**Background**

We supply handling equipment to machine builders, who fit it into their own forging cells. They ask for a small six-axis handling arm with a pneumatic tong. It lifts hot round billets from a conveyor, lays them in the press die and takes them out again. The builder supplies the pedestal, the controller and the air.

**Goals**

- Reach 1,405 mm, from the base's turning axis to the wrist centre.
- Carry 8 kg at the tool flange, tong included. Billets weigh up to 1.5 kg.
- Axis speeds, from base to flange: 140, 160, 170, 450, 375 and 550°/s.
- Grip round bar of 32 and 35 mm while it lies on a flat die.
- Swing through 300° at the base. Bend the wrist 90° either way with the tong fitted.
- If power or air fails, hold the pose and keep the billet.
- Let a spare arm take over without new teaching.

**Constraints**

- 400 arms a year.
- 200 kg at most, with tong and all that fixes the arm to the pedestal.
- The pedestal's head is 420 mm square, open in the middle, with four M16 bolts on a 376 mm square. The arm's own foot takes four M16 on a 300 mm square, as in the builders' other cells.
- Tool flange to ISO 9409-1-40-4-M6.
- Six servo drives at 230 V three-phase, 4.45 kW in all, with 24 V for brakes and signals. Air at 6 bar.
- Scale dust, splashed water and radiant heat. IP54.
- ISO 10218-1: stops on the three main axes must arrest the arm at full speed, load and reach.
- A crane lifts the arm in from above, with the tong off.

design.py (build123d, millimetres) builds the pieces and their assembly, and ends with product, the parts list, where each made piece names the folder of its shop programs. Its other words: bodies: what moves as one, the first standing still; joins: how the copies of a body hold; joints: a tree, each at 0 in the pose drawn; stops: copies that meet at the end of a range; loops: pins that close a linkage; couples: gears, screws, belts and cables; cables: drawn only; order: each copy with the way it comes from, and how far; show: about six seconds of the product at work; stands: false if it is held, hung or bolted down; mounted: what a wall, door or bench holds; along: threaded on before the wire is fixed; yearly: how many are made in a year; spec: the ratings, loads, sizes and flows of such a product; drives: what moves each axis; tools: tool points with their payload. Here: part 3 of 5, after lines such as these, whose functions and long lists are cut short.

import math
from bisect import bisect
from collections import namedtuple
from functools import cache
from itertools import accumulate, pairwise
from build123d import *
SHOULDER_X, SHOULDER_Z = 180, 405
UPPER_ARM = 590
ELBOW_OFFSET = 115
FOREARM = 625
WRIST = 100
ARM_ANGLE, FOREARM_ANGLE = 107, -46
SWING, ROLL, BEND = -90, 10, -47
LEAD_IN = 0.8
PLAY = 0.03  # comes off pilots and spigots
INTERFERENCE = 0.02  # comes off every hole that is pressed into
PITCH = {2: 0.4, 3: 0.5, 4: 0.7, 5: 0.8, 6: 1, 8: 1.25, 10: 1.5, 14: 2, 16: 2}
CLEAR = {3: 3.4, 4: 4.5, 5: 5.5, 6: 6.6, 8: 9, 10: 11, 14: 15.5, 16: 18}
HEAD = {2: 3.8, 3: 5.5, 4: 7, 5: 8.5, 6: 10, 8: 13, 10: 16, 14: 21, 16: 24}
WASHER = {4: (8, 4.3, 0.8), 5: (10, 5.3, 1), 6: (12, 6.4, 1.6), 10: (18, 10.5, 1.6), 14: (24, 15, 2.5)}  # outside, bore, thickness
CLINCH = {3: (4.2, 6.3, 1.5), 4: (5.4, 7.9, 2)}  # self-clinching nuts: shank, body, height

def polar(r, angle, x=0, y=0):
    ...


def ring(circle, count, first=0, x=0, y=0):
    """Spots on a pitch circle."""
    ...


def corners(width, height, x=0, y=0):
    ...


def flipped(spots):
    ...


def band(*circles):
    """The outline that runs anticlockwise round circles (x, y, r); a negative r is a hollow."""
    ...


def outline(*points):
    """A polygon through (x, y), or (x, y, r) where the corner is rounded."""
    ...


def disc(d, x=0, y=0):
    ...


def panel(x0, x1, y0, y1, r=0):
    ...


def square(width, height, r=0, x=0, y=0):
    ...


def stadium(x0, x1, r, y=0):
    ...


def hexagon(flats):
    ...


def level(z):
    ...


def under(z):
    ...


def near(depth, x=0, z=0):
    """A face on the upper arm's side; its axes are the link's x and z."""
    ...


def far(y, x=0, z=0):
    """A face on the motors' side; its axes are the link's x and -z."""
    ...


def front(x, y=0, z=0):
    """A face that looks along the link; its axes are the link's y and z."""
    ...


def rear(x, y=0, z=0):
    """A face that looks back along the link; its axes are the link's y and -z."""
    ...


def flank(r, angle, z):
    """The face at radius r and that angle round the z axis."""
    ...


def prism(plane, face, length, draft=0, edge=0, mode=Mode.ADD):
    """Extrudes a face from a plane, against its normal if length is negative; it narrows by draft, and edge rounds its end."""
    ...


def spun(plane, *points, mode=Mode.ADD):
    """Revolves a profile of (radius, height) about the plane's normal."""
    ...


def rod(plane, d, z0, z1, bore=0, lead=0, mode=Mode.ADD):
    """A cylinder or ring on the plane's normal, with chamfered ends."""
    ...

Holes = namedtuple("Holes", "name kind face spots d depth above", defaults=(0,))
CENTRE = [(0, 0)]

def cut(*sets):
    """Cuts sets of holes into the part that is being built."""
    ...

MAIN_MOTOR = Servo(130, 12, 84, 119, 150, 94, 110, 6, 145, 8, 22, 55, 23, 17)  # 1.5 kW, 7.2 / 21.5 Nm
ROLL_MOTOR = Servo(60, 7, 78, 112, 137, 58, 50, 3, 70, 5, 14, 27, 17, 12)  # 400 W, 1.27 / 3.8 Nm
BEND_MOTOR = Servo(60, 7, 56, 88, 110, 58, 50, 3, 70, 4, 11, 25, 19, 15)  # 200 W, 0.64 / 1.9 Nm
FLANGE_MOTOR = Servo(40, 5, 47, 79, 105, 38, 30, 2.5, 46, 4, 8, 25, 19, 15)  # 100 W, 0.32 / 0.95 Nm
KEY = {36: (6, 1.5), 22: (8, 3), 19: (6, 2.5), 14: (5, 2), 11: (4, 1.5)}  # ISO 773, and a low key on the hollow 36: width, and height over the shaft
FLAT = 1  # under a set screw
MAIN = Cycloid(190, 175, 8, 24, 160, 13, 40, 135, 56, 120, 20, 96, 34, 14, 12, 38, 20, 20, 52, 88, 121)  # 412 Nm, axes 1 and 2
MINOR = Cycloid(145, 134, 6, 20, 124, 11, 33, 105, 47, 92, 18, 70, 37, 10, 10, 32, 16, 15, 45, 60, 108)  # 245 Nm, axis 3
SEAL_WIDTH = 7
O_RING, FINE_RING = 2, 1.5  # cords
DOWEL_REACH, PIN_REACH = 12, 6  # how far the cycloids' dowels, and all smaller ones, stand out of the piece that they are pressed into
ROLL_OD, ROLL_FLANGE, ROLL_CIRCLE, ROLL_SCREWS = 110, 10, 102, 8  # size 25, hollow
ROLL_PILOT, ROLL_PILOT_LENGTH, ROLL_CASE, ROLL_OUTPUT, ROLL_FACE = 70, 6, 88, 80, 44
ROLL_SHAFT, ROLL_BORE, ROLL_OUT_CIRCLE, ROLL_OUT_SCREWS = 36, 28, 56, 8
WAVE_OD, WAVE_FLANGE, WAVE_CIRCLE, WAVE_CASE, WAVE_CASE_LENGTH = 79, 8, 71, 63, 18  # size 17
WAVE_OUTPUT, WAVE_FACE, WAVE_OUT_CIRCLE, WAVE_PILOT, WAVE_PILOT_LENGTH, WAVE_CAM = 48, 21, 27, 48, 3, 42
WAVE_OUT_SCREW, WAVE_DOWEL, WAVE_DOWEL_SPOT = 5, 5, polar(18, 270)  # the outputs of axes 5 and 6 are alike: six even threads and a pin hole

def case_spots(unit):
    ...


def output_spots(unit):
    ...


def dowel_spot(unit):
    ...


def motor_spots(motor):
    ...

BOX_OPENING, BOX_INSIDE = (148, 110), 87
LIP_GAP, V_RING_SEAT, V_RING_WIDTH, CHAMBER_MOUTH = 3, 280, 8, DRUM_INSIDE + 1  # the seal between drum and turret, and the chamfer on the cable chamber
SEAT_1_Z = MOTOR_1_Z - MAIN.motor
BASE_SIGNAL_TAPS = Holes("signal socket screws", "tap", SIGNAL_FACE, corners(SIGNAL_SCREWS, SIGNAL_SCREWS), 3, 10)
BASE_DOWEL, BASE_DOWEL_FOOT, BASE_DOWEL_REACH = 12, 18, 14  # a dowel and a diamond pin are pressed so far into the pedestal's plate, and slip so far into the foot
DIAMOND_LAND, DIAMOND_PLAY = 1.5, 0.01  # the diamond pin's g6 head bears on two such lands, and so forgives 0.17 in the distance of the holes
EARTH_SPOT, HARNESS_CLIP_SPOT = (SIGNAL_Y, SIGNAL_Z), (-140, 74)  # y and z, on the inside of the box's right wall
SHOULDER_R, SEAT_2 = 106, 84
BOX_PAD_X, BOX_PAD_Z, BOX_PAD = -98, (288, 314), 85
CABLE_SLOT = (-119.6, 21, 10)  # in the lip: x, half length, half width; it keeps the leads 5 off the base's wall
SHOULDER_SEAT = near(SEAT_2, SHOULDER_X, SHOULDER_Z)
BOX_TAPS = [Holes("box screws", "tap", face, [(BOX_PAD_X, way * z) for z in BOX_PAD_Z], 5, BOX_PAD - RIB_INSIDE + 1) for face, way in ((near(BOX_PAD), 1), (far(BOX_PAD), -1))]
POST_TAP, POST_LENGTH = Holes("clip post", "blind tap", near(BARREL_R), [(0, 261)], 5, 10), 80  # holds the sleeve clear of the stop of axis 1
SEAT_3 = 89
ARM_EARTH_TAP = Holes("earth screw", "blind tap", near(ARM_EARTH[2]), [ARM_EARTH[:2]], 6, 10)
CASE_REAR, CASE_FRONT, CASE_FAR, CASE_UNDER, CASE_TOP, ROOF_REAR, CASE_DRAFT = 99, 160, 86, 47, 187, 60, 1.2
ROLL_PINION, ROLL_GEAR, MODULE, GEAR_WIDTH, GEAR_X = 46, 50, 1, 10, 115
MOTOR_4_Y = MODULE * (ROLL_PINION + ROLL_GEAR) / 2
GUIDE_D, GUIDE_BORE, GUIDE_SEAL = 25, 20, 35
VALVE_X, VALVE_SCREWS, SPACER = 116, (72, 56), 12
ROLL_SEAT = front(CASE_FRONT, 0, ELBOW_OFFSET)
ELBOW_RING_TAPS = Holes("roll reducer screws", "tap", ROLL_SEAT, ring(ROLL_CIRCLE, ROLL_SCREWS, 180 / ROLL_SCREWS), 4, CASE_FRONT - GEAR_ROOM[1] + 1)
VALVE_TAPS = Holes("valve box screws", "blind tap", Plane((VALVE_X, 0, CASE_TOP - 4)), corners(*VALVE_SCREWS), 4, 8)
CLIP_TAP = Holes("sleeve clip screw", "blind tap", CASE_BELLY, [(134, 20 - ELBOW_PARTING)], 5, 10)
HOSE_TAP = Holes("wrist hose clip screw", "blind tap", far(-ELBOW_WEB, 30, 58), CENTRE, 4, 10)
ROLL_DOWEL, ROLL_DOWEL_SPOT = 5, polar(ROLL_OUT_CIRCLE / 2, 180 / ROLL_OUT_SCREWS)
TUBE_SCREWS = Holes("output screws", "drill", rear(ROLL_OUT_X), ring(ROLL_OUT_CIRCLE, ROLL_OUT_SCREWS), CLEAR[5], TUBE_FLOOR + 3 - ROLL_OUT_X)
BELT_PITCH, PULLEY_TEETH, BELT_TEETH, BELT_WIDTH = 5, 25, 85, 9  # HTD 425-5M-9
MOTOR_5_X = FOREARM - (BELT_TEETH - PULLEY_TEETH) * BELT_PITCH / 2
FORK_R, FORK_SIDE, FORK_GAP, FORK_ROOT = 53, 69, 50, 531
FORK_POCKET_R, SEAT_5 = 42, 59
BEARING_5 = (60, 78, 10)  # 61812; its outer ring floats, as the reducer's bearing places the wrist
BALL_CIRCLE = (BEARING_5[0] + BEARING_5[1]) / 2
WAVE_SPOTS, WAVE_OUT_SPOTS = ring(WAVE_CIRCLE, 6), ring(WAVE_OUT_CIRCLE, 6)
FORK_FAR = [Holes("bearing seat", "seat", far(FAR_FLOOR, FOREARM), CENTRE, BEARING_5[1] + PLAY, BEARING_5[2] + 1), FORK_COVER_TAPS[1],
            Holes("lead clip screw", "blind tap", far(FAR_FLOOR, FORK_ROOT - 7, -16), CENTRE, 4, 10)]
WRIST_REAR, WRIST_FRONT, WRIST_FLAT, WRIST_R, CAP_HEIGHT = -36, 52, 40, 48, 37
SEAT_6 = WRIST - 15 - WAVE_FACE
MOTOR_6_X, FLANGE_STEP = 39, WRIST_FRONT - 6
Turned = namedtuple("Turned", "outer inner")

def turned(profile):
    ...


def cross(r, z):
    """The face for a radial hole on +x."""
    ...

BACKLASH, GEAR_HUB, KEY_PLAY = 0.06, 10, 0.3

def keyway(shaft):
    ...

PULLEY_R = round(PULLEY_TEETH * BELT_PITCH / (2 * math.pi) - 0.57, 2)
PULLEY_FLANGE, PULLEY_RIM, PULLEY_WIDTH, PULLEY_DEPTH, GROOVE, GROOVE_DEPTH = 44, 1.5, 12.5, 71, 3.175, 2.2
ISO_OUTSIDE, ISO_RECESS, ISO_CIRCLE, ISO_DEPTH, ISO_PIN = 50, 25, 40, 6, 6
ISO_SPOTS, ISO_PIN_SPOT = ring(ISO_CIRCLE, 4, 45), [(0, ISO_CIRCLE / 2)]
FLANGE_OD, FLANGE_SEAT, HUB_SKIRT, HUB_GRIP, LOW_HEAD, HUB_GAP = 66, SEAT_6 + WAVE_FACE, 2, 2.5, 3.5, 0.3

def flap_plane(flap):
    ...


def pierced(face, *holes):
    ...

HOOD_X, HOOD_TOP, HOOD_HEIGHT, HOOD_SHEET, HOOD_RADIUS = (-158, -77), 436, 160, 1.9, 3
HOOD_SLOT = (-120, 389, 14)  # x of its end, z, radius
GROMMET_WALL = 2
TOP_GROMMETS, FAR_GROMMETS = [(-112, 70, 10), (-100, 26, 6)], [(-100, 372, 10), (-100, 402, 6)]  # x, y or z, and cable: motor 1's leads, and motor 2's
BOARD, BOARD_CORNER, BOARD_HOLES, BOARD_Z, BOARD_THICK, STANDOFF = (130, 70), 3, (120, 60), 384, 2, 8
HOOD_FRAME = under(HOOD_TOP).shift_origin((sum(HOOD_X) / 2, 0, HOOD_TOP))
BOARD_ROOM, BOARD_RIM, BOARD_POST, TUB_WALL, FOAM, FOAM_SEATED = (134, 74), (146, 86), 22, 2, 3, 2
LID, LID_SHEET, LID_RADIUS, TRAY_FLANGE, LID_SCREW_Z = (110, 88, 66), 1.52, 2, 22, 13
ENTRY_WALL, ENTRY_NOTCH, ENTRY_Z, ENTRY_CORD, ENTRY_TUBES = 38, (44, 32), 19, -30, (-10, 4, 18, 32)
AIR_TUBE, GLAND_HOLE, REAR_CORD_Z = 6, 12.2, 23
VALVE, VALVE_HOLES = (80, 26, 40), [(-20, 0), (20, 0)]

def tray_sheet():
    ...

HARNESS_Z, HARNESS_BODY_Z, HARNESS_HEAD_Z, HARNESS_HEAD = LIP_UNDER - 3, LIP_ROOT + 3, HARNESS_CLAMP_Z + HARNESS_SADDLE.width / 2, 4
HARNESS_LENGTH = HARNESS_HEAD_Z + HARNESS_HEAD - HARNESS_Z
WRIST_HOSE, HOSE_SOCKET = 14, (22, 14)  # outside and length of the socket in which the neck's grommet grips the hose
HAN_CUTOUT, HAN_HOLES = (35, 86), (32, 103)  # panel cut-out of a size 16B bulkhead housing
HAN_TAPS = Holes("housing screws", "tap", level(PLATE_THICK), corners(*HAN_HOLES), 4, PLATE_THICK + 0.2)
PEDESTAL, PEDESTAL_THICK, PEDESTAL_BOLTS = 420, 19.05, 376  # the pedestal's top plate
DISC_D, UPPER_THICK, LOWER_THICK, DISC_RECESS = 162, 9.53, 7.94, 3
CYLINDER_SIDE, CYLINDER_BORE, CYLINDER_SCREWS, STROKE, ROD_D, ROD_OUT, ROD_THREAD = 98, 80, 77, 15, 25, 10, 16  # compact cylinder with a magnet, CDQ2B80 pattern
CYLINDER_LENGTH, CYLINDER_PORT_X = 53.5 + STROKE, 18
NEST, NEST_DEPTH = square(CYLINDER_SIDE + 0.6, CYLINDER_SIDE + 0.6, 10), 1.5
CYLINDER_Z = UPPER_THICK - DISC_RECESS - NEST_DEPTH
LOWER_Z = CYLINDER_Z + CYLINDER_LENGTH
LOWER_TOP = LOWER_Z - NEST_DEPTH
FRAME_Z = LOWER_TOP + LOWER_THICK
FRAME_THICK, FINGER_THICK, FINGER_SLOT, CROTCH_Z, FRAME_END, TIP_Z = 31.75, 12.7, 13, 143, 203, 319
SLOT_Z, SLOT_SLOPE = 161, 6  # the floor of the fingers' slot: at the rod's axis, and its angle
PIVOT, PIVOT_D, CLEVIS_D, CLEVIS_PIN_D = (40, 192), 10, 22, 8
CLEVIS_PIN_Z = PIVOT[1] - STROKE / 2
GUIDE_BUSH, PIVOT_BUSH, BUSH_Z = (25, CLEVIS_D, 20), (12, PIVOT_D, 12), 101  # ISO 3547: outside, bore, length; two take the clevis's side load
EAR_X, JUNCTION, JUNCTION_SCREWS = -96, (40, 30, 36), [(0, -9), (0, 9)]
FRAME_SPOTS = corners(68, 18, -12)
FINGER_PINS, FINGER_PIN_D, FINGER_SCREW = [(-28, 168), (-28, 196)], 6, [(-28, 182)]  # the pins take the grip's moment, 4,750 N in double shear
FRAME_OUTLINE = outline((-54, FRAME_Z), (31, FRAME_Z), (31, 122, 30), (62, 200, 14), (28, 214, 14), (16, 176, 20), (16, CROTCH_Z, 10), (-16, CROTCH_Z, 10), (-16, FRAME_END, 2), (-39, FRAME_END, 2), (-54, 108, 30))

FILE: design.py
BILLET, VEE_ANGLE, VEE_Z, VEE_DEPTH, PAD_RELIEF, GRIP_SWING = 33, 120, TIP_Z - 13, 6, 1, 12.3  # the last: how far the moving finger stands open on the billet


def vee(root, facing, *faces):
    """A vee that opens toward that angle, from one mouth over its root to the other; its flanks run out at these two x."""
    ends = [(x, root[1] + (x - root[0]) * math.tan(math.radians(facing + way * VEE_ANGLE / 2))) for x, way in zip(faces, (-1, 1))]
    return [ends[0], (*root, 1), ends[1]]


ACROSS_BILLET = (BILLET / math.sin(math.radians(VEE_ANGLE / 2)) - VEE_DEPTH - PIVOT[0], VEE_Z - PIVOT[1])  # the moving vee's root as it grips, from the pivot
MOVING_ROOT = polar(math.hypot(*ACROSS_BILLET), math.degrees(math.atan2(ACROSS_BILLET[1], ACROSS_BILLET[0])) + GRIP_SWING, *PIVOT)
MOVING_TIP_Z = PIVOT[1] + math.sqrt((TIP_Z - PIVOT[1]) ** 2 - PIVOT[0] ** 2)  # shut; it swings out level with the fixed tip
FIXED_FINGER = outline((-39, SLOT_Z, 2), (-17, SLOT_Z, 2), (-17, 212, 10), (-PAD_RELIEF, 228, 10), (-PAD_RELIEF, 258), (0, 260), *vee((-VEE_DEPTH, VEE_Z), 0, 0, 0),
                       (0, TIP_Z, 1), (-11, TIP_Z, 4), (-30, 258, 60), (-39, 212, 30))
MOVING_FINGER = outline((-10, 174.5, 9), (57, 174.5, 16), (57, 204, 12), (33, 224, 30), (25, 270, 60), (14, MOVING_TIP_Z, 6), (0, MOVING_TIP_Z, 0.5),
                        *vee(MOVING_ROOT, 180 + GRIP_SWING, 0, 0), (0, 228, 10), (18, 210, 10), (18, 197, 3), (-10, 193.5, 9))
FINGER_ARM = math.hypot(PIVOT[0], STROKE / 2)
FINGER_WAY = (PIVOT[0] / FINGER_ARM, STROKE / 2 / FINGER_ARM)  # along its slot
FINGER_SWING = 2 * math.degrees(math.atan2(STROKE / 2, PIVOT[0]))
CYLINDER_SPOTS = corners(CYLINDER_SCREWS, CYLINDER_SCREWS)


UPPER_SEAT = Holes("flange pilot", "seat", under(-DISC_RECESS), CENTRE, ISO_OUTSIDE, DISC_RECESS)
UPPER_PIN = Holes("pin hole", "ream", under(0), flipped(ISO_PIN_SPOT), ISO_PIN - INTERFERENCE, CYLINDER_Z + 0.2)
UPPER_SCREWS = Holes("flange screws", "countersink", level(CYLINDER_Z), ISO_SPOTS, CLEAR[6], CYLINDER_Z + 0.2)
FITTING_RELIEF = Holes("way for the air fitting's corners", "sink", level(CYLINDER_Z + NEST_DEPTH), [(CYLINDER_PORT_X, CYLINDER_SIDE / 2 + 2)], 17, NEST_DEPTH)
LOWER_HOLES = [Holes("frame screws", "countersink", under(LOWER_Z), FRAME_SPOTS, CLEAR[6], FRAME_Z - LOWER_Z + 0.2),
               Holes("junction box screws", "drill", under(LOWER_TOP), [(EAR_X + x, y) for x, y in JUNCTION_SCREWS], CLEAR[4], LOWER_THICK + 0.2),
               Holes("conduit clip screw", "blind tap", far(DISC_D / 2, 0, LOWER_TOP + LOWER_THICK / 2), CENTRE, 4, 9)]
NEST_RELIEFS = Holes("way for the outer frame screws", "sink", under(LOWER_TOP), FRAME_SPOTS[1:3], 17, NEST_DEPTH)


def upper_disc_blank():
    return pierced(disc(DISC_D), (CLEAR[10], CYLINDER_SPOTS))


def lower_disc_blank():
    return pierced(band((0, 0, DISC_D / 2), (EAR_X, 0, 26)), (CLEAR[10], CYLINDER_SPOTS), (ROD_D + 3, CENTRE))

def make_upper_disc():
    with BuildPart() as plate:
        prism(level(-DISC_RECESS), upper_disc_blank(), UPPER_THICK)
        prism(level(CYLINDER_Z), NEST, NEST_DEPTH, mode=Mode.SUBTRACT)
        cut(FITTING_RELIEF, UPPER_SEAT, UPPER_PIN, UPPER_SCREWS)
    return plate.part


def make_lower_disc():
    with BuildPart() as plate:
        prism(level(LOWER_TOP), lower_disc_blank(), LOWER_THICK)
        prism(under(LOWER_Z), NEST, NEST_DEPTH, mode=Mode.SUBTRACT)
        cut(NEST_RELIEFS, *LOWER_HOLES)
    return plate.part


BUSH_END = BUSH_Z + 2 * GUIDE_BUSH[2]
FRAME_TOP = [Holes("rod", "bore", under(FRAME_Z), CENTRE, ROD_D + 2, BUSH_Z - FRAME_Z), Holes("bushes", "seat", under(BUSH_Z), CENTRE, GUIDE_BUSH[0], BUSH_END - BUSH_Z),
             Holes("clevis", "drill", under(BUSH_Z), CENTRE, CLEVIS_D + 1, CROTCH_Z + 3 - BUSH_Z), Holes("lightening", "blind", under(FRAME_Z), [(-29, 0)], 24, 62), Holes("screws", "blind tap", under(FRAME_Z), FRAME_SPOTS, 6, 15)]
FRAME_FACE = far(FRAME_THICK / 2)
FRAME_DRILLED = [Holes("eye", "drill", FRAME_FACE, [(31, -156)], 8, FRAME_THICK + 0.2), Holes("finger screw", "drill", FRAME_FACE, flipped(FINGER_SCREW), CLEAR[6], FRAME_THICK + 0.2)]
FRAME_REAMED = [Holes("pivot", "ream", FRAME_FACE, flipped([PIVOT]), PIVOT_D - INTERFERENCE, FRAME_THICK + 0.2), Holes("finger pins", "ream", FRAME_FACE, flipped(FINGER_PINS), FINGER_PIN_D - INTERFERENCE, FRAME_THICK + 0.2)]
PIVOT_SET = Holes("pivot set screw", "tap", front(PIVOT[0] + 18, (FRAME_THICK + FINGER_SLOT) / 4, PIVOT[1]), CENTRE, 4, 15)
SLOT_FLOOR = Plane(Location(near(FINGER_SLOT / 2, 0, SLOT_Z)) * Rot(0, 0, SLOT_SLOPE))


def make_tong_frame():
    with BuildPart() as frame:
        prism(near(-FRAME_THICK / 2), FRAME_OUTLINE, FRAME_THICK)
        prism(SLOT_FLOOR, panel(-100, 100, 0, 60), -FINGER_SLOT, mode=Mode.SUBTRACT)
        cut(*FRAME_TOP, *FRAME_DRILLED, *FRAME_REAMED, PIVOT_SET)
    return frame.part


FINGER_HOLES = [Holes("screw", "tap", level(FINGER_THICK), FINGER_SCREW, 6, FINGER_THICK + 0.2), Holes("pins", "ream", level(FINGER_THICK), FINGER_PINS, FINGER_PIN_D + PLAY, FINGER_THICK + 0.2)]
FINGER_PIVOT = Holes("pivot bush", "ream", level(FINGER_THICK), [PIVOT], PIVOT_BUSH[0], FINGER_THICK + 0.2)
FINGER_SLOT_ENDS = [(k * FINGER_WAY[0], CLEVIS_PIN_Z + k * FINGER_WAY[1]) for k in (-0.5, 1.5)]


def finger_slot():
    """Its flanks are hardened."""
    return band(*((x, z, CLEVIS_PIN_D / 2 + 0.08) for x, z in FINGER_SLOT_ENDS))


def make_fixed_finger():
    with BuildPart() as finger:
        prism(Plane.XY, FIXED_FINGER, FINGER_THICK)
        cut(*FINGER_HOLES)
    return finger.part


def make_moving_finger():
    with BuildPart() as finger:
        prism(Plane.XY, MOVING_FINGER, FINGER_THICK)
        prism(Plane.XY, finger_slot(), FINGER_THICK, mode=Mode.SUBTRACT)
        cut(FINGER_PIVOT)
    return finger.part


ROD_END, STUD_LENGTH, STUD_RELIEF = LOWER_Z + ROD_OUT, 18, (13, 4)
CLEVIS_END, CLEVIS_R, CLEVIS_SLOT_Z = CLEVIS_PIN_Z + 10, (CLEVIS_D - 2 * PLAY) / 2, CLEVIS_PIN_Z - 18
CLEVIS = Turned([(ROD_THREAD / 2 - 1.5, ROD_END - STUD_LENGTH), (ROD_THREAD / 2, ROD_END - STUD_LENGTH + 1.5), (ROD_THREAD / 2, ROD_END), (CLEVIS_R, ROD_END), (CLEVIS_R, CLEVIS_END - 1), (CLEVIS_R - 1, CLEVIS_END)], [])
CLEVIS_HOLE = Holes("pin", "ream", near(CLEVIS_D / 2), [(0, CLEVIS_PIN_Z)], CLEVIS_PIN_D, CLEVIS_D + 0.2)


def make_clevis():
    with BuildPart() as clevis:
        turned(CLEVIS)
        rod(Plane.XY, 18, ROD_END - STUD_RELIEF[1], ROD_END, STUD_RELIEF[0], mode=Mode.SUBTRACT)
        prism(level(CLEVIS_SLOT_Z), square(40, FINGER_SLOT), 40, mode=Mode.SUBTRACT)
        cut(CLEVIS_HOLE)
    return clevis.part


# ---------------------------------------------------------------- bought: servo motors; the flange is z = 0, the shaft points up
AIR_GAP = 0.05
FINE_DEEP, FINE_WIDE = 1.15, 2.1  # the groove of a fine O-ring
RINGED = (ROLL_MOTOR, FLANGE_MOTOR)  # their flanges shut a grease room


def threads(h, pitch=None):
    """The tapped holes of a bought part."""
    return [{"male": False, "d": h.d, "pitch": pitch or PITCH[h.d], "from": list(h.face.from_local_coords((*s, 0))), "to": list(h.face.from_local_coords((*s, -h.depth)))} for s in h.spots]


def thread(male, d, pitch, plane, z0, z1):
    return {"male": male, "d": d, "pitch": pitch, "from": list(plane.from_local_coords((0, 0, z0))), "to": list(plane.from_local_coords((0, 0, z1)))}


def round_plugged(m):
    return m not in (BEND_MOTOR, FLANGE_MOTOR)


# The wrist's two motors take flat, angled plugs, each held by two captive M2 screws
FLAT_LENGTH, FLAT_HIGH, FLAT_GLAND, FLAT_INSERT, FLAT_SCREW = 22, 13, 9, 4, 3


def sockets(m):
    """The power and brake socket and the smaller encoder socket, each with its size: round ones on the side of the larger motors, flat ones side by side on the encoder of the two small ones."""
    sizes = (m.power, m.signal)
    if round_plugged(m):
        spots = [(0, m.side / 2 + 0.7 * m.power, -(m.stator + m.brake) / 2), (0, m.cap / 2 + 0.7 * m.signal, -(3 * m.brake + m.length) / 4 - 0.66 * m.signal)]
        return [(Plane(spot, (0, 1, 0), (1, 0, 0)), d) for spot, d in zip(spots, sizes)]
    across = (-(m.signal + 1) / 2, (m.power + 1) / 2)
    if m == BEND_MOTOR:
        return [(Plane((-9, y, -m.length - 1), (1, 0, 0), (0, 0, -1)), d) for y, d in zip(across, sizes)]
    return [(Plane((-m.side / 2 - 1, y, -(m.brake + m.length) / 2), (0, 0, 1), (-1, 0, 0)), d) for y, d in zip(across, sizes)]


def flat_screws(plane, width):
    return Holes("plug screws", "blind tap", plane, corners(FLAT_LENGTH - 5, width - 6)[::2], 2, FLAT_SCREW + 0.5)


def flat_insert(width):
    """One corner is cut off, as its key."""
    x, y = FLAT_LENGTH / 2 - 5, width / 2 - 3
    return outline((-x, -y), (x, -y), (x, y), (2 - x, y), (-x, y - 2))


def add_flat_socket(plane, width):
    prism(plane, square(FLAT_LENGTH, width, 2), -15)
    prism(plane, flat_insert(width), FLAT_INSERT)
    cut(flat_screws(plane, width))


def add_socket(plane, d):
    side = 1.4 * d + 1
    prism(plane, square(side, side, d / 4), -1.1 * d, 0, 1)
    rod(plane, d, 0, 0.6 * d)
    rod(plane, 0.7 * d, 1, 0.6 * d, mode=Mode.SUBTRACT)


def face_ring(pilot):
    """The bore of the O-ring that lies in a flange's face, round this pilot."""
    return pilot + 3


def add_face_groove(face, pilot):
    rod(face, face_ring(pilot) + 2 * FINE_WIDE, -FINE_DEEP, 0, face_ring(pilot), mode=Mode.SUBTRACT)


def motor_outline(m):
    face = square(m.side, m.side, 1) & disc(m.circle + 1)
    return pierced(face, (HEAD[m.screw] + 2, motor_spots(m)))


def rotor_profile(m, gap=0):
    """Bearing journal, magnets, brake disc and encoder disc."""
    shaft, core, tail = m.shaft / 2 + 2 + gap, 0.25 * m.side + 10 * gap, 0.3 * m.shaft + gap
    brake, encoder = -(m.stator + m.brake) / 2, -(m.brake + m.length) / 2
    return [(shaft, m.pilot_length), (shaft, -m.flange - 2 + gap), (core, -m.flange - 2 + gap), (core, 6 - m.stator - gap), (tail, 6 - m.stator - gap),
            (tail, brake + 2 + gap), (1.3 * core, brake + 2 + gap), (1.3 * core, brake - 2 - gap), (tail, brake - 2 - gap),
            (tail, encoder + 1 + 10 * gap), (core, encoder + 1 + 10 * gap), (core, encoder - 1 - 10 * gap), (0, encoder - 1 - 10 * gap)]


def hollow_for_rotor(m):
    spun(Plane.XY, (0, m.pilot_length), *rotor_profile(m, AIR_GAP), mode=Mode.SUBTRACT)


def make_stator(m):
    with BuildPart() as stator:
        prism(Plane.XY, square(m.side, m.side, m.side / 9), -m.flange)
        prism(Plane.XY, motor_outline(m), -m.stator)
        rod(Plane.XY, m.pilot - PLAY, -1, m.pilot_length, lead=0.4)
        cut(Holes("screws", "drill", Plane.XY, motor_spots(m), CLEAR[m.screw], m.flange + 0.1))
        if m in RINGED:
            add_face_groove(Plane.XY, m.pilot)
        hollow_for_rotor(m)
    return stator.part


def make_brake(m):
    with BuildPart() as brake:
        prism(level(-m.stator), motor_outline(m), m.stator - m.brake, 0, m.side / 80)
        if round_plugged(m):
            add_socket(*sockets(m)[0])
        hollow_for_rotor(m)
    return brake.part


def make_encoder(m):
    with BuildPart() as encoder:
        r, step = m.cap / 2, -m.brake - (m.length - m.brake) / 4
        skirt = min(r + 10, m.side / 2 - 0.5)
        spun(Plane.XY, (0, -m.brake), (skirt, -m.brake), (skirt, step), (r - 0.4, step), (r - 0.4, -m.length, 2), (0, -m.length))
        if m == MAIN_MOTOR:
            rod(Plane.XY, m.cap, 4 - m.length, step, m.cap - 5, mode=Mode.SUBTRACT)  # leaves a rim round the lid
            for spot in ring(r + skirt, 4, 45):
                add(Location(under(step)) * Pos(*spot) * make_cap_screw(4, 4, True))
        if round_plugged(m):
            add_socket(*sockets(m)[1])
        else:
            for socket in sockets(m):
                add_flat_socket(*socket)
        hollow_for_rotor(m)
    return encoder.part


def shaft_tap(m):
    return Holes("axial screw", "blind tap", level(m.shaft_length), CENTRE, 6 if m.shaft > 20 else 5, 19)


def add_flat(d, z0, z1, angle=0):
    prism(level(z0), Rot(0, 0, angle) * panel(d / 2 - FLAT, d, -d / 2, d / 2), z1 - z0, mode=Mode.SUBTRACT)


def add_key(d, z0, z1):
    width, high = KEY[d]
    prism(level(z0), panel(d / 2 - 2, d / 2 + high, PLAY / 2 - width / 2, width / 2 - PLAY / 2), z1 - z0)


def make_rotor(m):
    with BuildPart() as rotor:
        spun(Plane.XY, (0, m.pilot_length), *rotor_profile(m))
        rod(Plane.XY, m.shaft - PLAY / 2, 0, m.shaft_length, lead=0.5)
        if m.shaft in KEY:
            add_key(m.shaft, m.pilot_length + 3, m.shaft_length - 2)
        else:
            add_flat(m.shaft, m.pilot_length + 3, m.shaft_length)
        if m.shaft > 15:
            cut(shaft_tap(m))
    return rotor.part


PLUG_LENGTH = 2.1  # times its thread


def make_plug(d):
    """A round plug with a threaded ring."""
    with BuildPart() as plug:
        spun(Plane.XY, (d / 2, 0), (0.64 * d, 0), (0.64 * d, 0.8 * d), (0.54 * d, 0.9 * d), (0.54 * d, 1.6 * d), (0.36 * d, PLUG_LENGTH * d), (0, PLUG_LENGTH * d), (0, 0.7 * d), (d / 2, 0.7 * d))
    return plug.part


def plug_end(m, size):
    """Where the cable leaves a plug."""
    return level(PLUG_LENGTH * size) if round_plugged(m) else front(FLAT_LENGTH / 2 + FLAT_GLAND, 0, FLAT_HIGH / 2)


def make_flat_plug(width):
    screws = flat_screws(Plane.XY, width)
    with BuildPart() as plug:
        prism(Plane.XY, square(FLAT_LENGTH, width, 2), FLAT_HIGH, 0, 1)
        rod(plug_end(FLANGE_MOTOR, width), 10, -FLAT_GLAND - 2, 0, lead=1)
        prism(Plane.XY, flat_insert(width), FLAT_INSERT + 0.5, mode=Mode.SUBTRACT)
        for spot in screws.spots:
            prism(Plane.XY, disc(screws.d, *spot), -FLAT_SCREW)
        cut(Holes("screw heads", "sink", level(FLAT_HIGH), screws.spots, HEAD[screws.d], 4))
    return plug.part


# ---------------------------------------------------------------- bought: reducers
FACE_RING = 44  # the O-ring in a cycloid's output face
GROOVE_DEEP, GROOVE_WIDE = 1.5, 2.8


def carrier_profile(u, gap=0):
    rear, mid, nose = u.carrier / 2 + gap, u.output / 2 + 3 + gap, (u.output - PLAY) / 2 + gap
    return [(rear, -u.tail), (rear, -4 - gap), (mid, -4 - gap), (mid, u.flange + gap), (nose, u.flange + gap), (nose, u.face - LEAD_IN), (nose - LEAD_IN, u.face)]


def make_cycloid_case(u):
    r = (u.pilot - PLAY) / 2
    with BuildPart() as case:
        spun(Plane.XY, (0, -u.pilot_length), (r - LEAD_IN, -u.pilot_length), (r, LEAD_IN - u.pilot_length), (r, 0), (u.od / 2, 0), (u.od / 2, u.flange - 1), (u.od / 2 - 1, u.flange), (r - 1, u.flange), (r - 1, u.nose - 1), (r - 2, u.nose), (0, u.nose))
        spun(Plane.XY, (0, -u.tail), *carrier_profile(u, AIR_GAP), (0, u.face), mode=Mode.SUBTRACT)
        rod(level(-u.pilot_length / 2), u.pilot + 1, -GROOVE_WIDE / 2, GROOVE_WIDE / 2, u.pilot - 2 * GROOVE_DEEP, mode=Mode.SUBTRACT)
        cut(Holes("screws", "drill", level(u.flange), case_spots(u), CLEAR[u.screw], u.flange + 0.1))
    return case.part


def output_taps(u):
    return Holes("output screws", "blind tap", level(u.face), output_spots(u), u.out_screw, u.out_screw + 12)


def pin_holes(face, spots, d, reach=PIN_REACH):
    """Where dowels slip into a bought part."""
    return Holes("dowels", "blind", face, spots, d + PLAY, reach + 1)


def make_cycloid_output(u):
    with BuildPart() as carrier:
        spun(Plane.XY, (u.pinion / 2 + 1, -u.tail), *carrier_profile(u), (u.pinion / 2 + 1, u.face))
        rod(level(u.face), FACE_RING + 2 * GROOVE_WIDE, -GROOVE_DEEP, 1, FACE_RING, mode=Mode.SUBTRACT)
        cut(output_taps(u), pin_holes(level(u.face), [dowel_spot(u)], u.dowel, DOWEL_REACH))
    return carrier.part


def make_input_gear(u, m):
    """As it sits on its motor: z = 0 is the motor's flange."""
    start, shoulder, tip = m.pilot_length + 0.5, u.motor - u.tail - 1.5, u.motor + u.reach
    with BuildPart() as gear:
        spun(Plane.XY, (m.shaft / 2, start), (u.hub / 2, start), (u.hub / 2, shoulder - 3), (u.hub / 2 - 1.5, shoulder), (u.pinion / 2, shoulder), (u.pinion / 2, tip - 1), (u.pinion / 2 - 1, tip),
             (CLEAR[shaft_tap(m).d] / 2, tip), (CLEAR[shaft_tap(m).d] / 2, m.shaft_length), (m.shaft / 2, m.shaft_length))
        prism(Plane.XY, keyway(m.shaft), m.shaft_length, mode=Mode.SUBTRACT)
    return gear.part


ROLL_SHAFT_END, ROLL_SHOULDER, ROLL_CAM = GEAR_X - CASE_FRONT - 1, GEAR_X + GEAR_WIDTH + GEAR_HUB - CASE_FRONT, 58
ROLL_OUTPUT_TAPS = Holes("output screws", "blind tap", level(ROLL_FACE), TUBE_SCREWS.spots, 5, 10)


def roll_input_profile(gap=0):
    neck, cam = ROLL_SHAFT / 2 + 2 + gap, ROLL_CAM / 2 + gap
    return [(neck, ROLL_SHOULDER), (neck, 2 - gap), (cam, 2 - gap), (cam, 16 + gap), (neck, 16 + gap), (neck, ROLL_FACE - 6 + gap)]


def make_roll_case():
    with BuildPart() as case:
        rod(Plane.XY, ROLL_PILOT - PLAY, -ROLL_PILOT_LENGTH, 1, lead=0.5)
        rod(Plane.XY, ROLL_OD, 0, ROLL_FLANGE)
        rod(Plane.XY, ROLL_CASE, ROLL_FLANGE, ROLL_FACE - 8)
        rod(Plane.XY, ROLL_OUTPUT + 2 * AIR_GAP, ROLL_FLANGE - AIR_GAP, ROLL_FACE, mode=Mode.SUBTRACT)
        spun(Plane.XY, (0, ROLL_SHOULDER), *roll_input_profile(AIR_GAP), (0, ROLL_FACE - 6 + AIR_GAP), mode=Mode.SUBTRACT)
        rod(level(-ROLL_PILOT_LENGTH / 2), ROLL_PILOT + 1, -GROOVE_WIDE / 2, GROOVE_WIDE / 2, ROLL_PILOT - 2 * GROOVE_DEEP, mode=Mode.SUBTRACT)
        cut(Holes("screws", "drill", level(ROLL_FLANGE), ELBOW_RING_TAPS.spots, CLEAR[4], ROLL_FLANGE + 0.1))
    return case.part


def make_roll_output():
    with BuildPart() as output:
        rod(Plane.XY, ROLL_OUTPUT - PLAY, ROLL_FLANGE, ROLL_FACE, GUIDE_D + 2, 0.5)
        spun(Plane.XY, (0, ROLL_SHOULDER), *roll_input_profile(AIR_GAP), (0, ROLL_FACE - 6 + AIR_GAP), mode=Mode.SUBTRACT)
        cut(ROLL_OUTPUT_TAPS, pin_holes(level(ROLL_FACE), [ROLL_DOWEL_SPOT], ROLL_DOWEL))
    return output.part


def make_roll_input():
    r = (ROLL_SHAFT - PLAY / 2) / 2
    with BuildPart() as shaft:
        spun(Plane.XY, (ROLL_BORE / 2, ROLL_SHAFT_END), (r - 0.5, ROLL_SHAFT_END), (r, ROLL_SHAFT_END + 0.5), (r, ROLL_SHOULDER), *roll_input_profile(), (ROLL_BORE / 2, ROLL_FACE - 6))
        add_key(ROLL_SHAFT, ROLL_SHAFT_END + 2, ROLL_SHOULDER - 1)
        add_flat(ROLL_SHAFT, ROLL_SHAFT_END, ROLL_SHOULDER, 90)
    return shaft.part


WAVE_OUTPUT_TAPS = Holes("output screws", "blind tap", level(WAVE_FACE), WAVE_OUT_SPOTS, WAVE_OUT_SCREW, 10)
WAVE_REAR, WAVE_HUB = -WAVE_FLANGE - WAVE_PILOT_LENGTH, 16
WAVE_SET = Holes("set screw", "tap", cross(WAVE_HUB / 2, WAVE_REAR - 3), CENTRE, 3, WAVE_HUB / 2 - 2)


def make_wave_case(ringed):
    with BuildPart() as case:
        rod(Plane.XY, WAVE_PILOT - PLAY, WAVE_REAR, 0, lead=0.4)
        rod(Plane.XY, WAVE_OD, -WAVE_FLANGE, 0)
        rod(Plane.XY, WAVE_CASE - PLAY, -1, WAVE_CASE_LENGTH, lead=0.5)
        rod(Plane.XY, WAVE_OUTPUT + 2 * AIR_GAP, 2 - AIR_GAP, WAVE_FACE, mode=Mode.SUBTRACT)
        rod(Plane.XY, WAVE_CAM + 2 * AIR_GAP, WAVE_REAR + 2 - AIR_GAP, 2, mode=Mode.SUBTRACT)
        rod(Plane.XY, WAVE_HUB + 2 * AIR_GAP, WAVE_REAR, 0, mode=Mode.SUBTRACT)
        if ringed:
            add_face_groove(under(-WAVE_FLANGE), WAVE_PILOT)
        cut(Holes("screws", "drill", Plane.XY, WAVE_SPOTS, CLEAR[4], WAVE_FLANGE + 0.1))
    return case.part


def make_wave_output():
    with BuildPart() as output:
        rod(Plane.XY, WAVE_OUTPUT - PLAY, 2, WAVE_FACE, lead=0.4)
        cut(WAVE_OUTPUT_TAPS, pin_holes(WAVE_OUTPUT_TAPS.face, [WAVE_DOWEL_SPOT], WAVE_DOWEL))
    return output.part


def make_wave_generator(shafted):
    """With an input shaft for a pulley, or with a hub for the motor's shaft."""
    with BuildPart() as cam:
        rod(Plane.XY, WAVE_CAM, WAVE_REAR + 2, 2 - AIR_GAP)
        if shafted:
            rod(Plane.XY, WAVE_HUB, SEAT_5 - PULLEY_DEPTH, 0)
            rod(Plane.XY, BEND_MOTOR.shaft - PLAY / 2, -BEND_MOTOR.shaft_length, 0, lead=0.5)
            add_key(BEND_MOTOR.shaft, 1 - BEND_MOTOR.shaft_length, SEAT_5 - PULLEY_DEPTH - 1)
        else:
            rod(Plane.XY, WAVE_HUB, WAVE_REAR - 6, 0)
            rod(Plane.XY, FLANGE_MOTOR.shaft, WAVE_REAR - 6, 2, mode=Mode.SUBTRACT)
            cut(WAVE_SET)
    return cam.part


# ---------------------------------------------------------------- bought: small parts
def make_cap_screw(d, length, button=False):
    """ISO 4762, or ISO 7380; the origin is under the head."""
    key = {3: 2.5, 4: 3, 5: 4, 6: 5, 8: 6, 10: 8, 14: 12, 16: 14}[d]
    r, high, key = (0.95 * d, 0.55 * d, 0.62 * d) if button else (HEAD[d] / 2, d, key)
    crown = [(r, 0.15 * high), (0.8 * r, 0.62 * high), (0.45 * r, high)] if button else [(r, 0.9 * high), (r - 0.1 * high, high)]
    with BuildPart() as screw:
        spun(Plane.XY, (0, -length), (0.4 * d, -length), (d / 2, 0.1 * d - length), (d / 2, 0), (r, 0), *crown, (0, high))
        prism(level(high), hexagon(key), -0.55 * high, mode=Mode.SUBTRACT)
    return screw.part


def make_low_screw(d, length):
    """DIN 7984; the origin is under the head."""
    with BuildPart() as screw:
        rod(Plane.XY, d, -length, 1, lead=0.1 * d)
        spun(Plane.XY, (0, 0), (HEAD[d] / 2, 0), (HEAD[d] / 2, LOW_HEAD, 0.5), (0, LOW_HEAD))
        prism(level(LOW_HEAD), hexagon(0.6 * d), -0.75 * LOW_HEAD, mode=Mode.SUBTRACT)
    return screw.part


def make_washer_screw(d, length):
    """ISO 10644: a cap screw with a captive, hardened washer; the origin is under the washer."""
    outside, _, thick = WASHER[d]
    with BuildPart() as screw:
        add(Pos(0, 0, thick) * make_cap_screw(d, length))
        rod(Plane.XY, outside, 0, thick)
    return screw.part


def make_flush_screw(d, length, head=0):
    """ISO 10642 with a head, ISO 4026 or DIN 906 without; the origin is the top."""
    crown = [(d / 2, (d - head) / 2), (head / 2, 0)] if head else [(d / 2, 0)]
    with BuildPart() as screw:
        spun(Plane.XY, (0, -length), (0.38 * d, -length), (d / 2, 0.12 * d - length), *crown, (0, 0))
        prism(Plane.XY, hexagon((0.66 if head else 0.5) * d), -0.45 * d, mode=Mode.SUBTRACT)
    return screw.part


def make_ring(od, bore, length, lead=0):
    with BuildPart() as bush:
        rod(Plane.XY, od, 0, length, bore, lead)
    return bush.part


BALL = 4.8


def make_inner_ring():
    """With its row of balls, drawn as a band"""
    middle = BEARING_5[2] / 2
    with BuildPart() as inner:
        rod(Plane.XY, BALL_CIRCLE - 2 * AIR_GAP, 0, BEARING_5[2], BEARING_5[0], 0.3)
        rod(Plane.XY, BALL_CIRCLE + BALL, middle - BALL / 2, middle + BALL / 2, BALL_CIRCLE - BALL)
    return inner.part


def make_outer_ring():
    middle = BEARING_5[2] / 2
    with BuildPart() as outer:
        rod(Plane.XY, BEARING_5[1], 0, BEARING_5[2], BALL_CIRCLE, 0.3)
        rod(Plane.XY, BALL_CIRCLE + BALL + 2 * AIR_GAP, middle - BALL / 2 - AIR_GAP, middle + BALL / 2 + AIR_GAP, mode=Mode.SUBTRACT)
    return outer.part


def make_pin(d, length):
    return make_ring(d, 0, length, d / 10)


def make_o_ring(bore, cord=O_RING):
    with BuildPart() as seal:
        Torus((bore + cord) / 2, cord / 2)
    return seal.part


def make_v_ring():
    """Form VL, 247 across when free, drawn as stretched onto its seat; the lip is drawn 0.1 into the face that it runs on."""
    r, out, tip = V_RING_SEAT / 2 - 0.1, V_RING_SEAT / 2 + 6.5, V_RING_WIDTH + 0.1
    with BuildPart() as seal:
        spun(Plane.XY, (r, 0), (out, 0), (out, 4), (r + 2.5, 4.8), (out, tip - 0.8), (out - 0.6, tip), (r, 5.6))
    return seal.part


def make_lip_seal(shaft, od):
    """DIN 3760; its open side, at z = 0, faces the grease. The lip is drawn 0.1 into its shaft."""
    r, out = shaft / 2, od / 2 + 0.02
    with BuildPart() as seal:
        spun(Plane.XY, (out - 0.5, 0), (out, 0.6), (out, SEAL_WIDTH), (r + 0.5, SEAL_WIDTH), (r + 0.5, 4), (r - 0.1, 2), (r + 0.8, 0.8), (r + 2, 0.8), (r + 2, 5.5), (out - 1.5, 5.5), (out - 1.5, 0))
    return seal.part


def make_buffer(stop):
    return make_ring(stop.sleeve, stop.pin - 0.4, stop.height - stop.root, 1)


Post = namedtuple("Post", "screw flats length stud depth")
CLIP_POST, COVER_POST = Post(5, 8, POST_LENGTH, 8, 12), Post(3, 5.5, BOARD_POST, 6, 8)


def post_tap(post):
    return Holes("screw", "blind tap", level(post.length), CENTRE, post.screw, post.depth)


def make_post(post):
    """A hexagon spacer with a stud at its foot."""
    with BuildPart() as spacer:
        prism(Plane.XY, hexagon(post.flats), post.length)
        rod(Plane.XY, post.screw, -post.stud, 0)
        cut(post_tap(post))
    return spacer.part


def make_hose_bush():
    """Lines one end of the guide tube, and closes it round the hose."""
    bore, shank, rim = WRIST_HOSE / 2 + 0.25, GUIDE_BORE / 2 + 0.05, GUIDE_D / 2 - 0.5
    with BuildPart() as bush:
        spun(Plane.XY, (bore, -9), (bore + 1, -10), (shank - 0.5, -10), (shank, -9.5), (shank, 0), (rim, 0), (rim, 3, 1), (bore, 3, 2.5))
    return bush.part


def make_grommet(cable, sheet):
    hole = cable + 2 * GROMMET_WALL
    with BuildPart() as grommet:
        rod(Plane.XY, hole + 3, -sheet - 2, 2, cable, 0.8)
        rod(Plane.XY, hole + 6, -sheet, 0, hole, mode=Mode.SUBTRACT)
    return grommet.part


def make_edge_strip():
    """Lines the rear box's slot"""
    r, length = HOOD_SLOT[2], HOOD_X[1] - HOOD_SLOT[0]
    with BuildPart() as strip:
        prism(level(-HOOD_SHEET - 0.6), stadium(0, 2 * length, r + 1.5) & panel(-2 * r, length, -2 * r, 2 * r), HOOD_SHEET + 1.2)
        prism(level(-HOOD_SHEET - 0.6), stadium(0, 2 * length, r - 1), HOOD_SHEET + 1.2, mode=Mode.SUBTRACT)
        prism(level(-HOOD_SHEET), stadium(0, 2 * length, r + 3) - stadium(0, 2 * length, r), HOOD_SHEET, mode=Mode.SUBTRACT)
    return strip.part


GLAND_HIGH, GLAND_THREAD = 22, 8


def make_gland():
    """M12 x 1.5."""
    with BuildPart() as gland:
        spun(Plane.XY, (0, -GLAND_THREAD), (6, -GLAND_THREAD), (6, 5.5), (8.35, 5.5), (8.35, 16), (6, GLAND_HIGH), (0, GLAND_HIGH))
        prism(Plane.XY, hexagon(15), 3.5)
        rod(Plane.XY, 5.5, -GLAND_THREAD, GLAND_HIGH, mode=Mode.SUBTRACT)
    return gland.part


def make_nut(d, flats, high, collar=0):
    """A hexagon nut; ISO 7040 has a collar with a nylon insert."""
    with BuildPart() as nut:
        prism(Plane.XY, hexagon(flats) - disc(d), high)
        if collar:
            rod(Plane.XY, flats - 1, high, high + collar, d, 0.8)
    return nut.part


# Lined P-clips, DIN 3016
Clip = namedtuple("Clip", "bore width screw")
HARNESS_CLIP, SLEEVE_CLIP, BUNDLE_CLIP, CONDUIT_CLIP = Clip(27, 15, 5), Clip(24, 12, 5), Clip(30, 15, 5), Clip(18, 9, 4)
LEAD_CLIP = Clip(9, 9, 4)
CONDUIT_GUIDE, HOSE_CLIP = Clip(22, 12, 4), Clip(WRIST_HOSE + 4, 9, 4)  # smooth plastic; conduit and hose slide and turn in them
CLIP_THICK = 2


def clip_eye(clip):
    """The middle of its bore, which lies along y."""
    return near(0, -clip.bore / 2 - 7, clip.bore / 2 + CLIP_THICK)


def make_p_clip(clip):
    eye = clip_eye(clip)
    with BuildPart() as loop:
        rod(eye, clip.bore + 2 * CLIP_THICK, -clip.width / 2, clip.width / 2)
        prism(Plane.XY, panel(eye.origin.X, clip.screw + 1, -clip.width / 2, clip.width / 2), CLIP_THICK)
        rod(eye, clip.bore, -clip.width, clip.width, mode=Mode.SUBTRACT)
        cut(Holes("screw", "drill", level(CLIP_THICK), CENTRE, CLEAR[clip.screw], CLIP_THICK + 0.1))
    return loop.part


TIE_WIDTH, TIE_THICK, TIED_BUNDLE = 3.6, 1.2, 29  # the last: the sleeve with both air tubes


def make_cable_tie(bundle):
    with BuildPart() as tie:
        rod(Plane.XY, bundle + 2 * TIE_THICK, -TIE_WIDTH / 2, TIE_WIDTH / 2, bundle)
        prism(cross(bundle / 2 + TIE_THICK / 2, 0), square(6, 6, 1), 4)
    return tie.part


LUG_THICK, LUG_BARREL, LUG_WASHER = 1, front(20, 0, 3.2), (11, 6.4, 0.7)  # the washer's teeth aren't drawn
BOX_WASHER = (10, 5.3, 0.6)  # two serrated washers bite through the rear box's coat, and earth it to the turret


def make_earth_lug():
    """DIN 46234, for M6 and 6 mm2."""
    with BuildPart() as lug:
        prism(Plane.XY, band((0, 0, 5.5), (14, 0, 2.5)) - disc(CLEAR[6]), LUG_THICK)
        rod(LUG_BARREL, 6.2, -8, 0)
    return lug.part


def make_diamond_pin():
    """Its foot is round, and its head stands on z = 0; the lands lie across x, the line to its dowel."""
    d, foot, head = BASE_DOWEL, BASE_DOWEL_FOOT, BASE_DOWEL_REACH
    r, lead, waist = (d - DIAMOND_PLAY) / 2, d / 10, 0.3 * d
    tip = r * waist / (waist - DIAMOND_LAND / 2)
    with BuildPart() as pin:
        spun(Plane.XY, (0, -foot), (d / 2 - lead, -foot), (d / 2, lead - foot), (d / 2, 0), (r, 0), (r, head - lead), (r - lead, head), (0, head))
        prism(Plane.XY, square(2 * d, 2 * d) - outline((waist, 0), (0, tip), (-waist, 0), (0, -tip)), head, mode=Mode.SUBTRACT)
    return pin.part


def make_bush(od, bore, length):
    """A wrapped bronze bush as it is pressed in."""
    return make_ring(od + 2 * INTERFERENCE, bore + PLAY, length, 0.4)


PIN_GROOVE, PIN_GROOVE_WIDTH, PIN_GRIP = 7.6, 0.9, CLEVIS_D + 0.3  # DIN 471 8


def make_clevis_pin():
    with BuildPart() as pin:
        rod(Plane.XY, CLEVIS_PIN_D - PLAY, -PIN_GRIP - 3, 1, lead=0.5)
        rod(Plane.XY, 12, 0, 2.5, lead=0.4)
        rod(Plane.XY, 12, -PIN_GRIP - PIN_GROOVE_WIDTH, -PIN_GRIP, PIN_GROOVE, mode=Mode.SUBTRACT)
    return pin.part


def make_clinch_nut(d):
    shank, body, high = CLINCH[d]
    with BuildPart() as nut:
        spun(Plane.XY, (d / 2, -0.9), (shank / 2, -0.9), (shank / 2, 0), (body / 2, 0), (body / 2, high), (d / 2, high))
    return nut.part


def make_circlip(groove, width):
    """DIN 471."""
    back = 0.075 * groove + 0.8
    with BuildPart() as clip:
        prism(Plane.XY, disc(groove + 2 * back, -back / 4) - disc(groove) - panel(0, groove, -back / 2, back / 2), width - 0.1)
    return clip.part


def make_belt():
    with BuildPart() as belt:
        prism(Plane.XY, stadium(MOTOR_5_X, FOREARM, PULLEY_R + 1.7), BELT_WIDTH)
        prism(Plane.XY, stadium(MOTOR_5_X, FOREARM, PULLEY_R), BELT_WIDTH, mode=Mode.SUBTRACT)
    return belt.part


HAN_FLANGE, HAN_HIGH, HAN_INSERT, HAN_HOOD, HAN_GLAND, HAN_ENTRY = 4, 27, 14, 58, 24, -14  # the last: where its cable enters

def make_bulkhead_housing():
    with BuildPart() as housing:
        prism(Plane.XY, square(43.4, 113, 5), HAN_FLANGE)
        prism(Plane.XY, square(43, 93, 6), HAN_HIGH)
        prism(Plane.XY, square(HAN_CUTOUT[0] - 2, HAN_CUTOUT[1] - 8, 3), -HAN_INSERT)
        for way in (1, -1):
            lever = band((way * 30, 15, 5), (way * 42, HAN_HIGH + 16, 4))
            prism(front(22), lever, 2.5)
            prism(front(-22), lever, -2.5)
            rod(front(0, way * 30, 15), 6, -26, 26)
        cut(Holes("screws", "drill", level(HAN_FLANGE), HAN_TAPS.spots, CLEAR[4], HAN_FLANGE + 0.1))
    return housing.part


def make_hood_plug():
    with BuildPart() as hood:
        prism(level(HAN_HIGH), square(43, 93, 6), HAN_HOOD, 2, 4)
        entry = level(HAN_HIGH + HAN_HOOD).shift_origin((0, HAN_ENTRY, HAN_HIGH + HAN_HOOD))
        prism(entry, outline(*ring(38, 6)), 7)
        spun(entry, (0, 7), (15, 7), (15, HAN_GLAND, 4), (0, HAN_GLAND))
    return hood.part


SIGNAL_FLANGE, SIGNAL_INSERT, SIGNAL_LENGTH = 3, 12, 58


def make_signal_socket():
    with BuildPart() as socket:
        prism(Plane.XY, square(34, 34, 4), SIGNAL_FLANGE)
        rod(Plane.XY, 21, -SIGNAL_INSERT, 12)
        cut(Holes("screws", "drill", level(SIGNAL_FLANGE), BASE_SIGNAL_TAPS.spots, CLEAR[3], SIGNAL_FLANGE + 0.1))
    return socket.part


def make_signal_plug():
    with BuildPart() as plug:
        spun(Plane.XY, (10.5, 7), (14, 7), (14, 24, 1), (11, 24), (11, 38), (9, 40), (9, SIGNAL_LENGTH, 2), (0, SIGNAL_LENGTH), (0, 12), (10.5, 12))
    return plug.part


VALVE_FEET = Holes("screws", "blind tap", under(0), VALVE_HOLES, 4, 8)
VALVE_PORTS, COLLET = [far(VALVE[1] / 2, x, ENTRY_Z - LID_SHEET) for x in ENTRY_TUBES], 6  # supply, exhaust, shut, open
VALVE_CORDS = [far(VALVE[1] / 2, ENTRY_CORD, ENTRY_Z - LID_SHEET), rear(-VALVE[0] / 2, 0, REAR_CORD_Z - LID_SHEET)]  # at its terminal block
JUNCTION_SOCKETS, JUNCTION_REACH = [near(JUNCTION[1] / 2, x, JUNCTION[2] / 2) for x in (-13, 0, 13)], 9
FITTING_HIGH = 15
JUNCTION_FEET = Holes("screws", "blind tap", under(0), JUNCTION_SCREWS, 4, 10)


def make_valve():
    with BuildPart() as valve:
        prism(Plane.XY, square(*VALVE[:2], 2), VALVE[2] - 12)
        prism(Plane.XY, panel(-VALVE[0] / 2 + 2, 0, 2 - VALVE[1] / 2, VALVE[1] / 2 - 2, 2), VALVE[2], 0, 2)
        for port in VALVE_PORTS:
            rod(port, AIR_TUBE + 5, -1, COLLET, lead=0.5)
            rod(port, AIR_TUBE + 0.1, -COLLET, COLLET, mode=Mode.SUBTRACT)
        for cord, d in zip(VALVE_CORDS, (5, 4)):  # the cable seals of its terminal chamber
            rod(cord, d + 5, -1, 4, lead=0.5)
            rod(cord, d + 0.1, -0.5, 4, mode=Mode.SUBTRACT)
        cut(VALVE_FEET)
    return valve.part


def make_junction_box():
    with BuildPart() as box:
        prism(Plane.XY, square(*JUNCTION[:2], 3), JUNCTION[2], 0, 2)
        for socket in JUNCTION_SOCKETS:
            rod(socket, 11, -2, JUNCTION_REACH, lead=1)
        cut(JUNCTION_FEET)
    return box.part


PISTON, CYLINDER_CAP = 26, 12
G3_8, G3_8_PITCH = 16.66, 1.337
CYLINDER_HOLES = Holes("mounting screws", "drill", level(LOWER_Z), CYLINDER_SPOTS, CLEAR[10], CYLINDER_LENGTH + 1)
CYLINDER_PORTS = Holes("air ports", "tap", far(CYLINDER_SIDE / 2), [(CYLINDER_PORT_X, -CYLINDER_Z - 12), (CYLINDER_PORT_X, 14 - LOWER_Z)], G3_8, 8)
SWITCHES = [rear(-CYLINDER_SIDE / 2 - 4, y, CYLINDER_Z + CYLINDER_CAP + PISTON / 2 + stroke) for y, stroke in ((35, 0), (27, STROKE))]  # shut on nothing, and open
ROD_TAP = Holes("rod thread", "blind tap", level(ROD_END), CENTRE, ROD_THREAD, 21)


def make_cylinder_barrel():
    top = CYLINDER_Z + CYLINDER_CAP
    with BuildPart() as barrel:
        prism(level(CYLINDER_Z), square(CYLINDER_SIDE, CYLINDER_SIDE, 10), CYLINDER_LENGTH)
        rod(Plane.XY, CYLINDER_BORE, top - 0.5, top + PISTON + STROKE, mode=Mode.SUBTRACT)
        rod(Plane.XY, ROD_D + 2 * AIR_GAP, top, LOWER_Z, mode=Mode.SUBTRACT)
        cut(CYLINDER_HOLES, CYLINDER_PORTS)
        for switch in SWITCHES:
            prism(switch, square(5, 22, 1), -4.5)
        for (x, z), end in zip(CYLINDER_PORTS.spots, (top + 1, top + PISTON + STROKE - 1)):
            prism(far(CYLINDER_SIDE / 2 - 7), panel(x - 2, x + 2, min(z, -end) - 2, max(z, -end) + 2, 1.5), -10, mode=Mode.SUBTRACT)
    return barrel.part


def make_piston_rod():
    top = CYLINDER_Z + CYLINDER_CAP
    with BuildPart() as piston:
        rod(Plane.XY, CYLINDER_BORE - 2 * AIR_GAP, top, top + PISTON)
        rod(Plane.XY, ROD_D, top, ROD_END)
        prism(level(ROD_END), square(40, 40) - square(30, 22), -6, mode=Mode.SUBTRACT)  # spanner flats
        cut(ROD_TAP)
    return piston.part


# The opening port has a tee. From its branch a short tube runs to the check valve in the closing port, and unlocks it when the tong is to open
BRANCH, BRANCH_REACH = 9, 14
FITTING_BRANCH, CHECK_PILOT, CHECK_INLET = flank(0, 270, 10), flank(0, 90, 10), flank(0, 135, 30)


def make_air_fitting():
    with BuildPart() as fitting:
        rod(Plane.XY, G3_8, -6, 0)
        prism(Plane.XY, hexagon(19), 5)
        rod(Plane.XY, 13, 5, FITTING_HIGH, lead=1)
        rod(FITTING_BRANCH, BRANCH, 4, BRANCH_REACH)
        rod(Plane.XY, 5, -6, FITTING_HIGH, mode=Mode.SUBTRACT)
        rod(FITTING_BRANCH, 4, 0, BRANCH_REACH, mode=Mode.SUBTRACT)
    return fitting.part


def make_check_valve():
    """Drawn open; the button on its end is the hand release."""
    with BuildPart() as check:
        rod(Plane.XY, G3_8, -6, 0)
        prism(Plane.XY, hexagon(19), 5)
        rod(Plane.XY, 16, 5, 38, lead=1)
        rod(Plane.XY, 7, 37, 41, lead=0.5)
        for port in (CHECK_PILOT, CHECK_INLET):
            rod(port, BRANCH, 4, BRANCH_REACH)
        rod(Plane.XY, 5, -6, 33, mode=Mode.SUBTRACT)
        rod(CHECK_INLET, 4, 0, BRANCH_REACH, mode=Mode.SUBTRACT)
        rod(CHECK_PILOT, 4, 9, BRANCH_REACH, mode=Mode.SUBTRACT)
    return check.part


# ---------------------------------------------------------------- where the links stand
WORLD = TURRET = Pos(0, 0, PEDESTAL_THICK)
ARM = TURRET * Pos(SHOULDER_X, 0, SHOULDER_Z) * Rot(0, -ARM_ANGLE, 0)
ELBOW = ARM * Pos(UPPER_ARM, 0, 0) * Rot(0, ARM_ANGLE - FOREARM_ANGLE, 0)
FORE = ELBOW * Pos(0, 0, ELBOW_OFFSET) * Rot(ROLL, 0, 0)
HAND = FORE * Pos(FOREARM, 0, 0) * Rot(0, -BEND, 0)
NOSE = HAND * Location(front(0))
TONG = HAND * Location(Plane((WRIST, 0, 0), (0, 0, 1), (1, 0, 0)))
OVER = Rot(180, 0, 0)


def on(frame, plane, lift=0):
    return frame * Location(plane) * Pos(0, 0, lift)


def at(frame, h, lift=0):
    """The places of what goes into a set of holes, lift over their face."""
    return [on(frame, h.face, lift) * Pos(*spot) for spot in h.spots]


def spread(frame, spots, lift=0):
    return [frame * Pos(*spot, lift) for spot in spots]


REDUCER_1, REDUCER_2, REDUCER_3 = on(TURRET, under(SEAT_1_Z)), on(TURRET, SHOULDER_SEAT), on(ELBOW, near(SEAT_3))
OUTPUT_1, OUTPUT_2, OUTPUT_3 = on(WORLD, under(SEAT_1_Z)), on(ARM, near(SEAT_2)), on(ARM, near(SEAT_3, UPPER_ARM))
MOTOR_1, MOTOR_2, MOTOR_3 = REDUCER_1 * Pos(0, 0, -MAIN.motor) * Rot(0, 0, 180), REDUCER_2 * Pos(0, 0, -MAIN.motor) * Rot(0, 0, 180), REDUCER_3 * Pos(0, 0, -MINOR.motor) * Rot(0, 0, -90)
REDUCER_4, OUTPUT_4 = on(ELBOW, ROLL_SEAT), on(FORE, front(CASE_FRONT))
MOTOR_4 = on(ELBOW, front(CASE_REAR, MOTOR_4_Y, ELBOW_OFFSET)) * Rot(0, 0, -90)
ROTOR_4 = MOTOR_4 * Rot(0, 0, 90 + 180 / ROLL_PINION)
GEAR = on(ELBOW, front(GEAR_X, 0, ELBOW_OFFSET))
PINION = ROTOR_4 * Pos(0, 0, GEAR_X + GEAR_WIDTH - CASE_REAR) * OVER
REDUCER_5, OUTPUT_5 = on(FORE, far(-SEAT_5, FOREARM)), on(HAND, far(-SEAT_5))
MOTOR_PLATE = on(FORE, near(SEAT_5, MOTOR_5_X))
MOTOR_5 = MOTOR_PLATE * Rot(0, 0, 180)
PULLEYS = [on(FORE, near(PULLEY_DEPTH, MOTOR_5_X)) * Rot(0, 0, 180), on(FORE, far(-PULLEY_DEPTH - PULLEY_WIDTH, FOREARM))]
REDUCER_6, MOTOR_6 = NOSE * Pos(0, 0, SEAT_6), NOSE * Pos(0, 0, MOTOR_6_X) * Rot(0, 0, -90)
FLANGE = TONG * Pos(0, 0, -WRIST)
TRUNNION_AT = on(HAND, far(WRIST_FLAT))
COVER_SEATS = [on(FORE, near(FORK_SIDE)), on(FORE, far(FORK_SIDE))]
CAP = HAND * Location(Plane((WRIST_REAR, 0, 0), (0, 1, 0), (-1, 0, 0)))
HOOD = on(TURRET, HOOD_FRAME)
HOOD_INSIDE = on(TURRET, front(HOOD_X[0], 0, BOARD_Z))
TRAY = on(ELBOW, VALVE_TAPS.face, SPACER)
LID_AT = TRAY * Pos(0, 0, LID[2]) * OVER
*TRAY_ENDS, TRAY_ENTRY = (on(TRAY, flap_plane(flap)) for flap in tray_sheet().flaps)
VALVE_AT = TRAY * Pos(0, 0, LID_SHEET)
GLANDS = [TRAY_ENTRY * Pos(-ENTRY_CORD, ENTRY_Z), on(TRAY, rear(-LID[0] / 2, 0, REAR_CORD_Z))]
GLAND_NUTS = [gland * Pos(0, 0, -LID_SHEET) * OVER for gland in GLANDS]
TUBE_GROMMETS = spread(TRAY_ENTRY, [(-x, ENTRY_Z) for x in ENTRY_TUBES])
POWER_GROMMETS, ENCODER_GROMMETS = ([TURRET * Pos(*top[:2], HOOD_TOP), on(TURRET, far(BOX_PAD + HOOD_SHEET, *side[:2]))] for top, side in zip(TOP_GROMMETS, FAR_GROMMETS))
HARNESS_AT = TURRET * Pos(CABLE_SLOT[0], 0, HARNESS_Z + HARNESS_LENGTH)
EARTHS = [on(WORLD, rear(BOX_INSIDE, *EARTH_SPOT)), *at(ARM, ARM_EARTH_TAP)]
HARNESS_CLIP_AT = on(WORLD, rear(BOX_INSIDE, *HARNESS_CLIP_SPOT)) * Rot(0, 0, -90)
SLEEVE_CLIP_AT = at(TURRET, BOX_TAPS[0], HOOD_SHEET)[1]
POST_AT = at(TURRET, POST_TAP)[0]
BUNDLE_CLIPS = [at(ELBOW, CLIP_TAP)[0] * Rot(0, 0, 180), POST_AT * Pos(0, 0, POST_LENGTH) * Rot(0, 0, 90)]
HOSE_CLIP_AT, LEAD_CLIP_AT = at(ELBOW, HOSE_TAP)[0] * Rot(0, 0, 180), at(FORE, FORK_FAR[2])[0] * Rot(0, 0, -90)
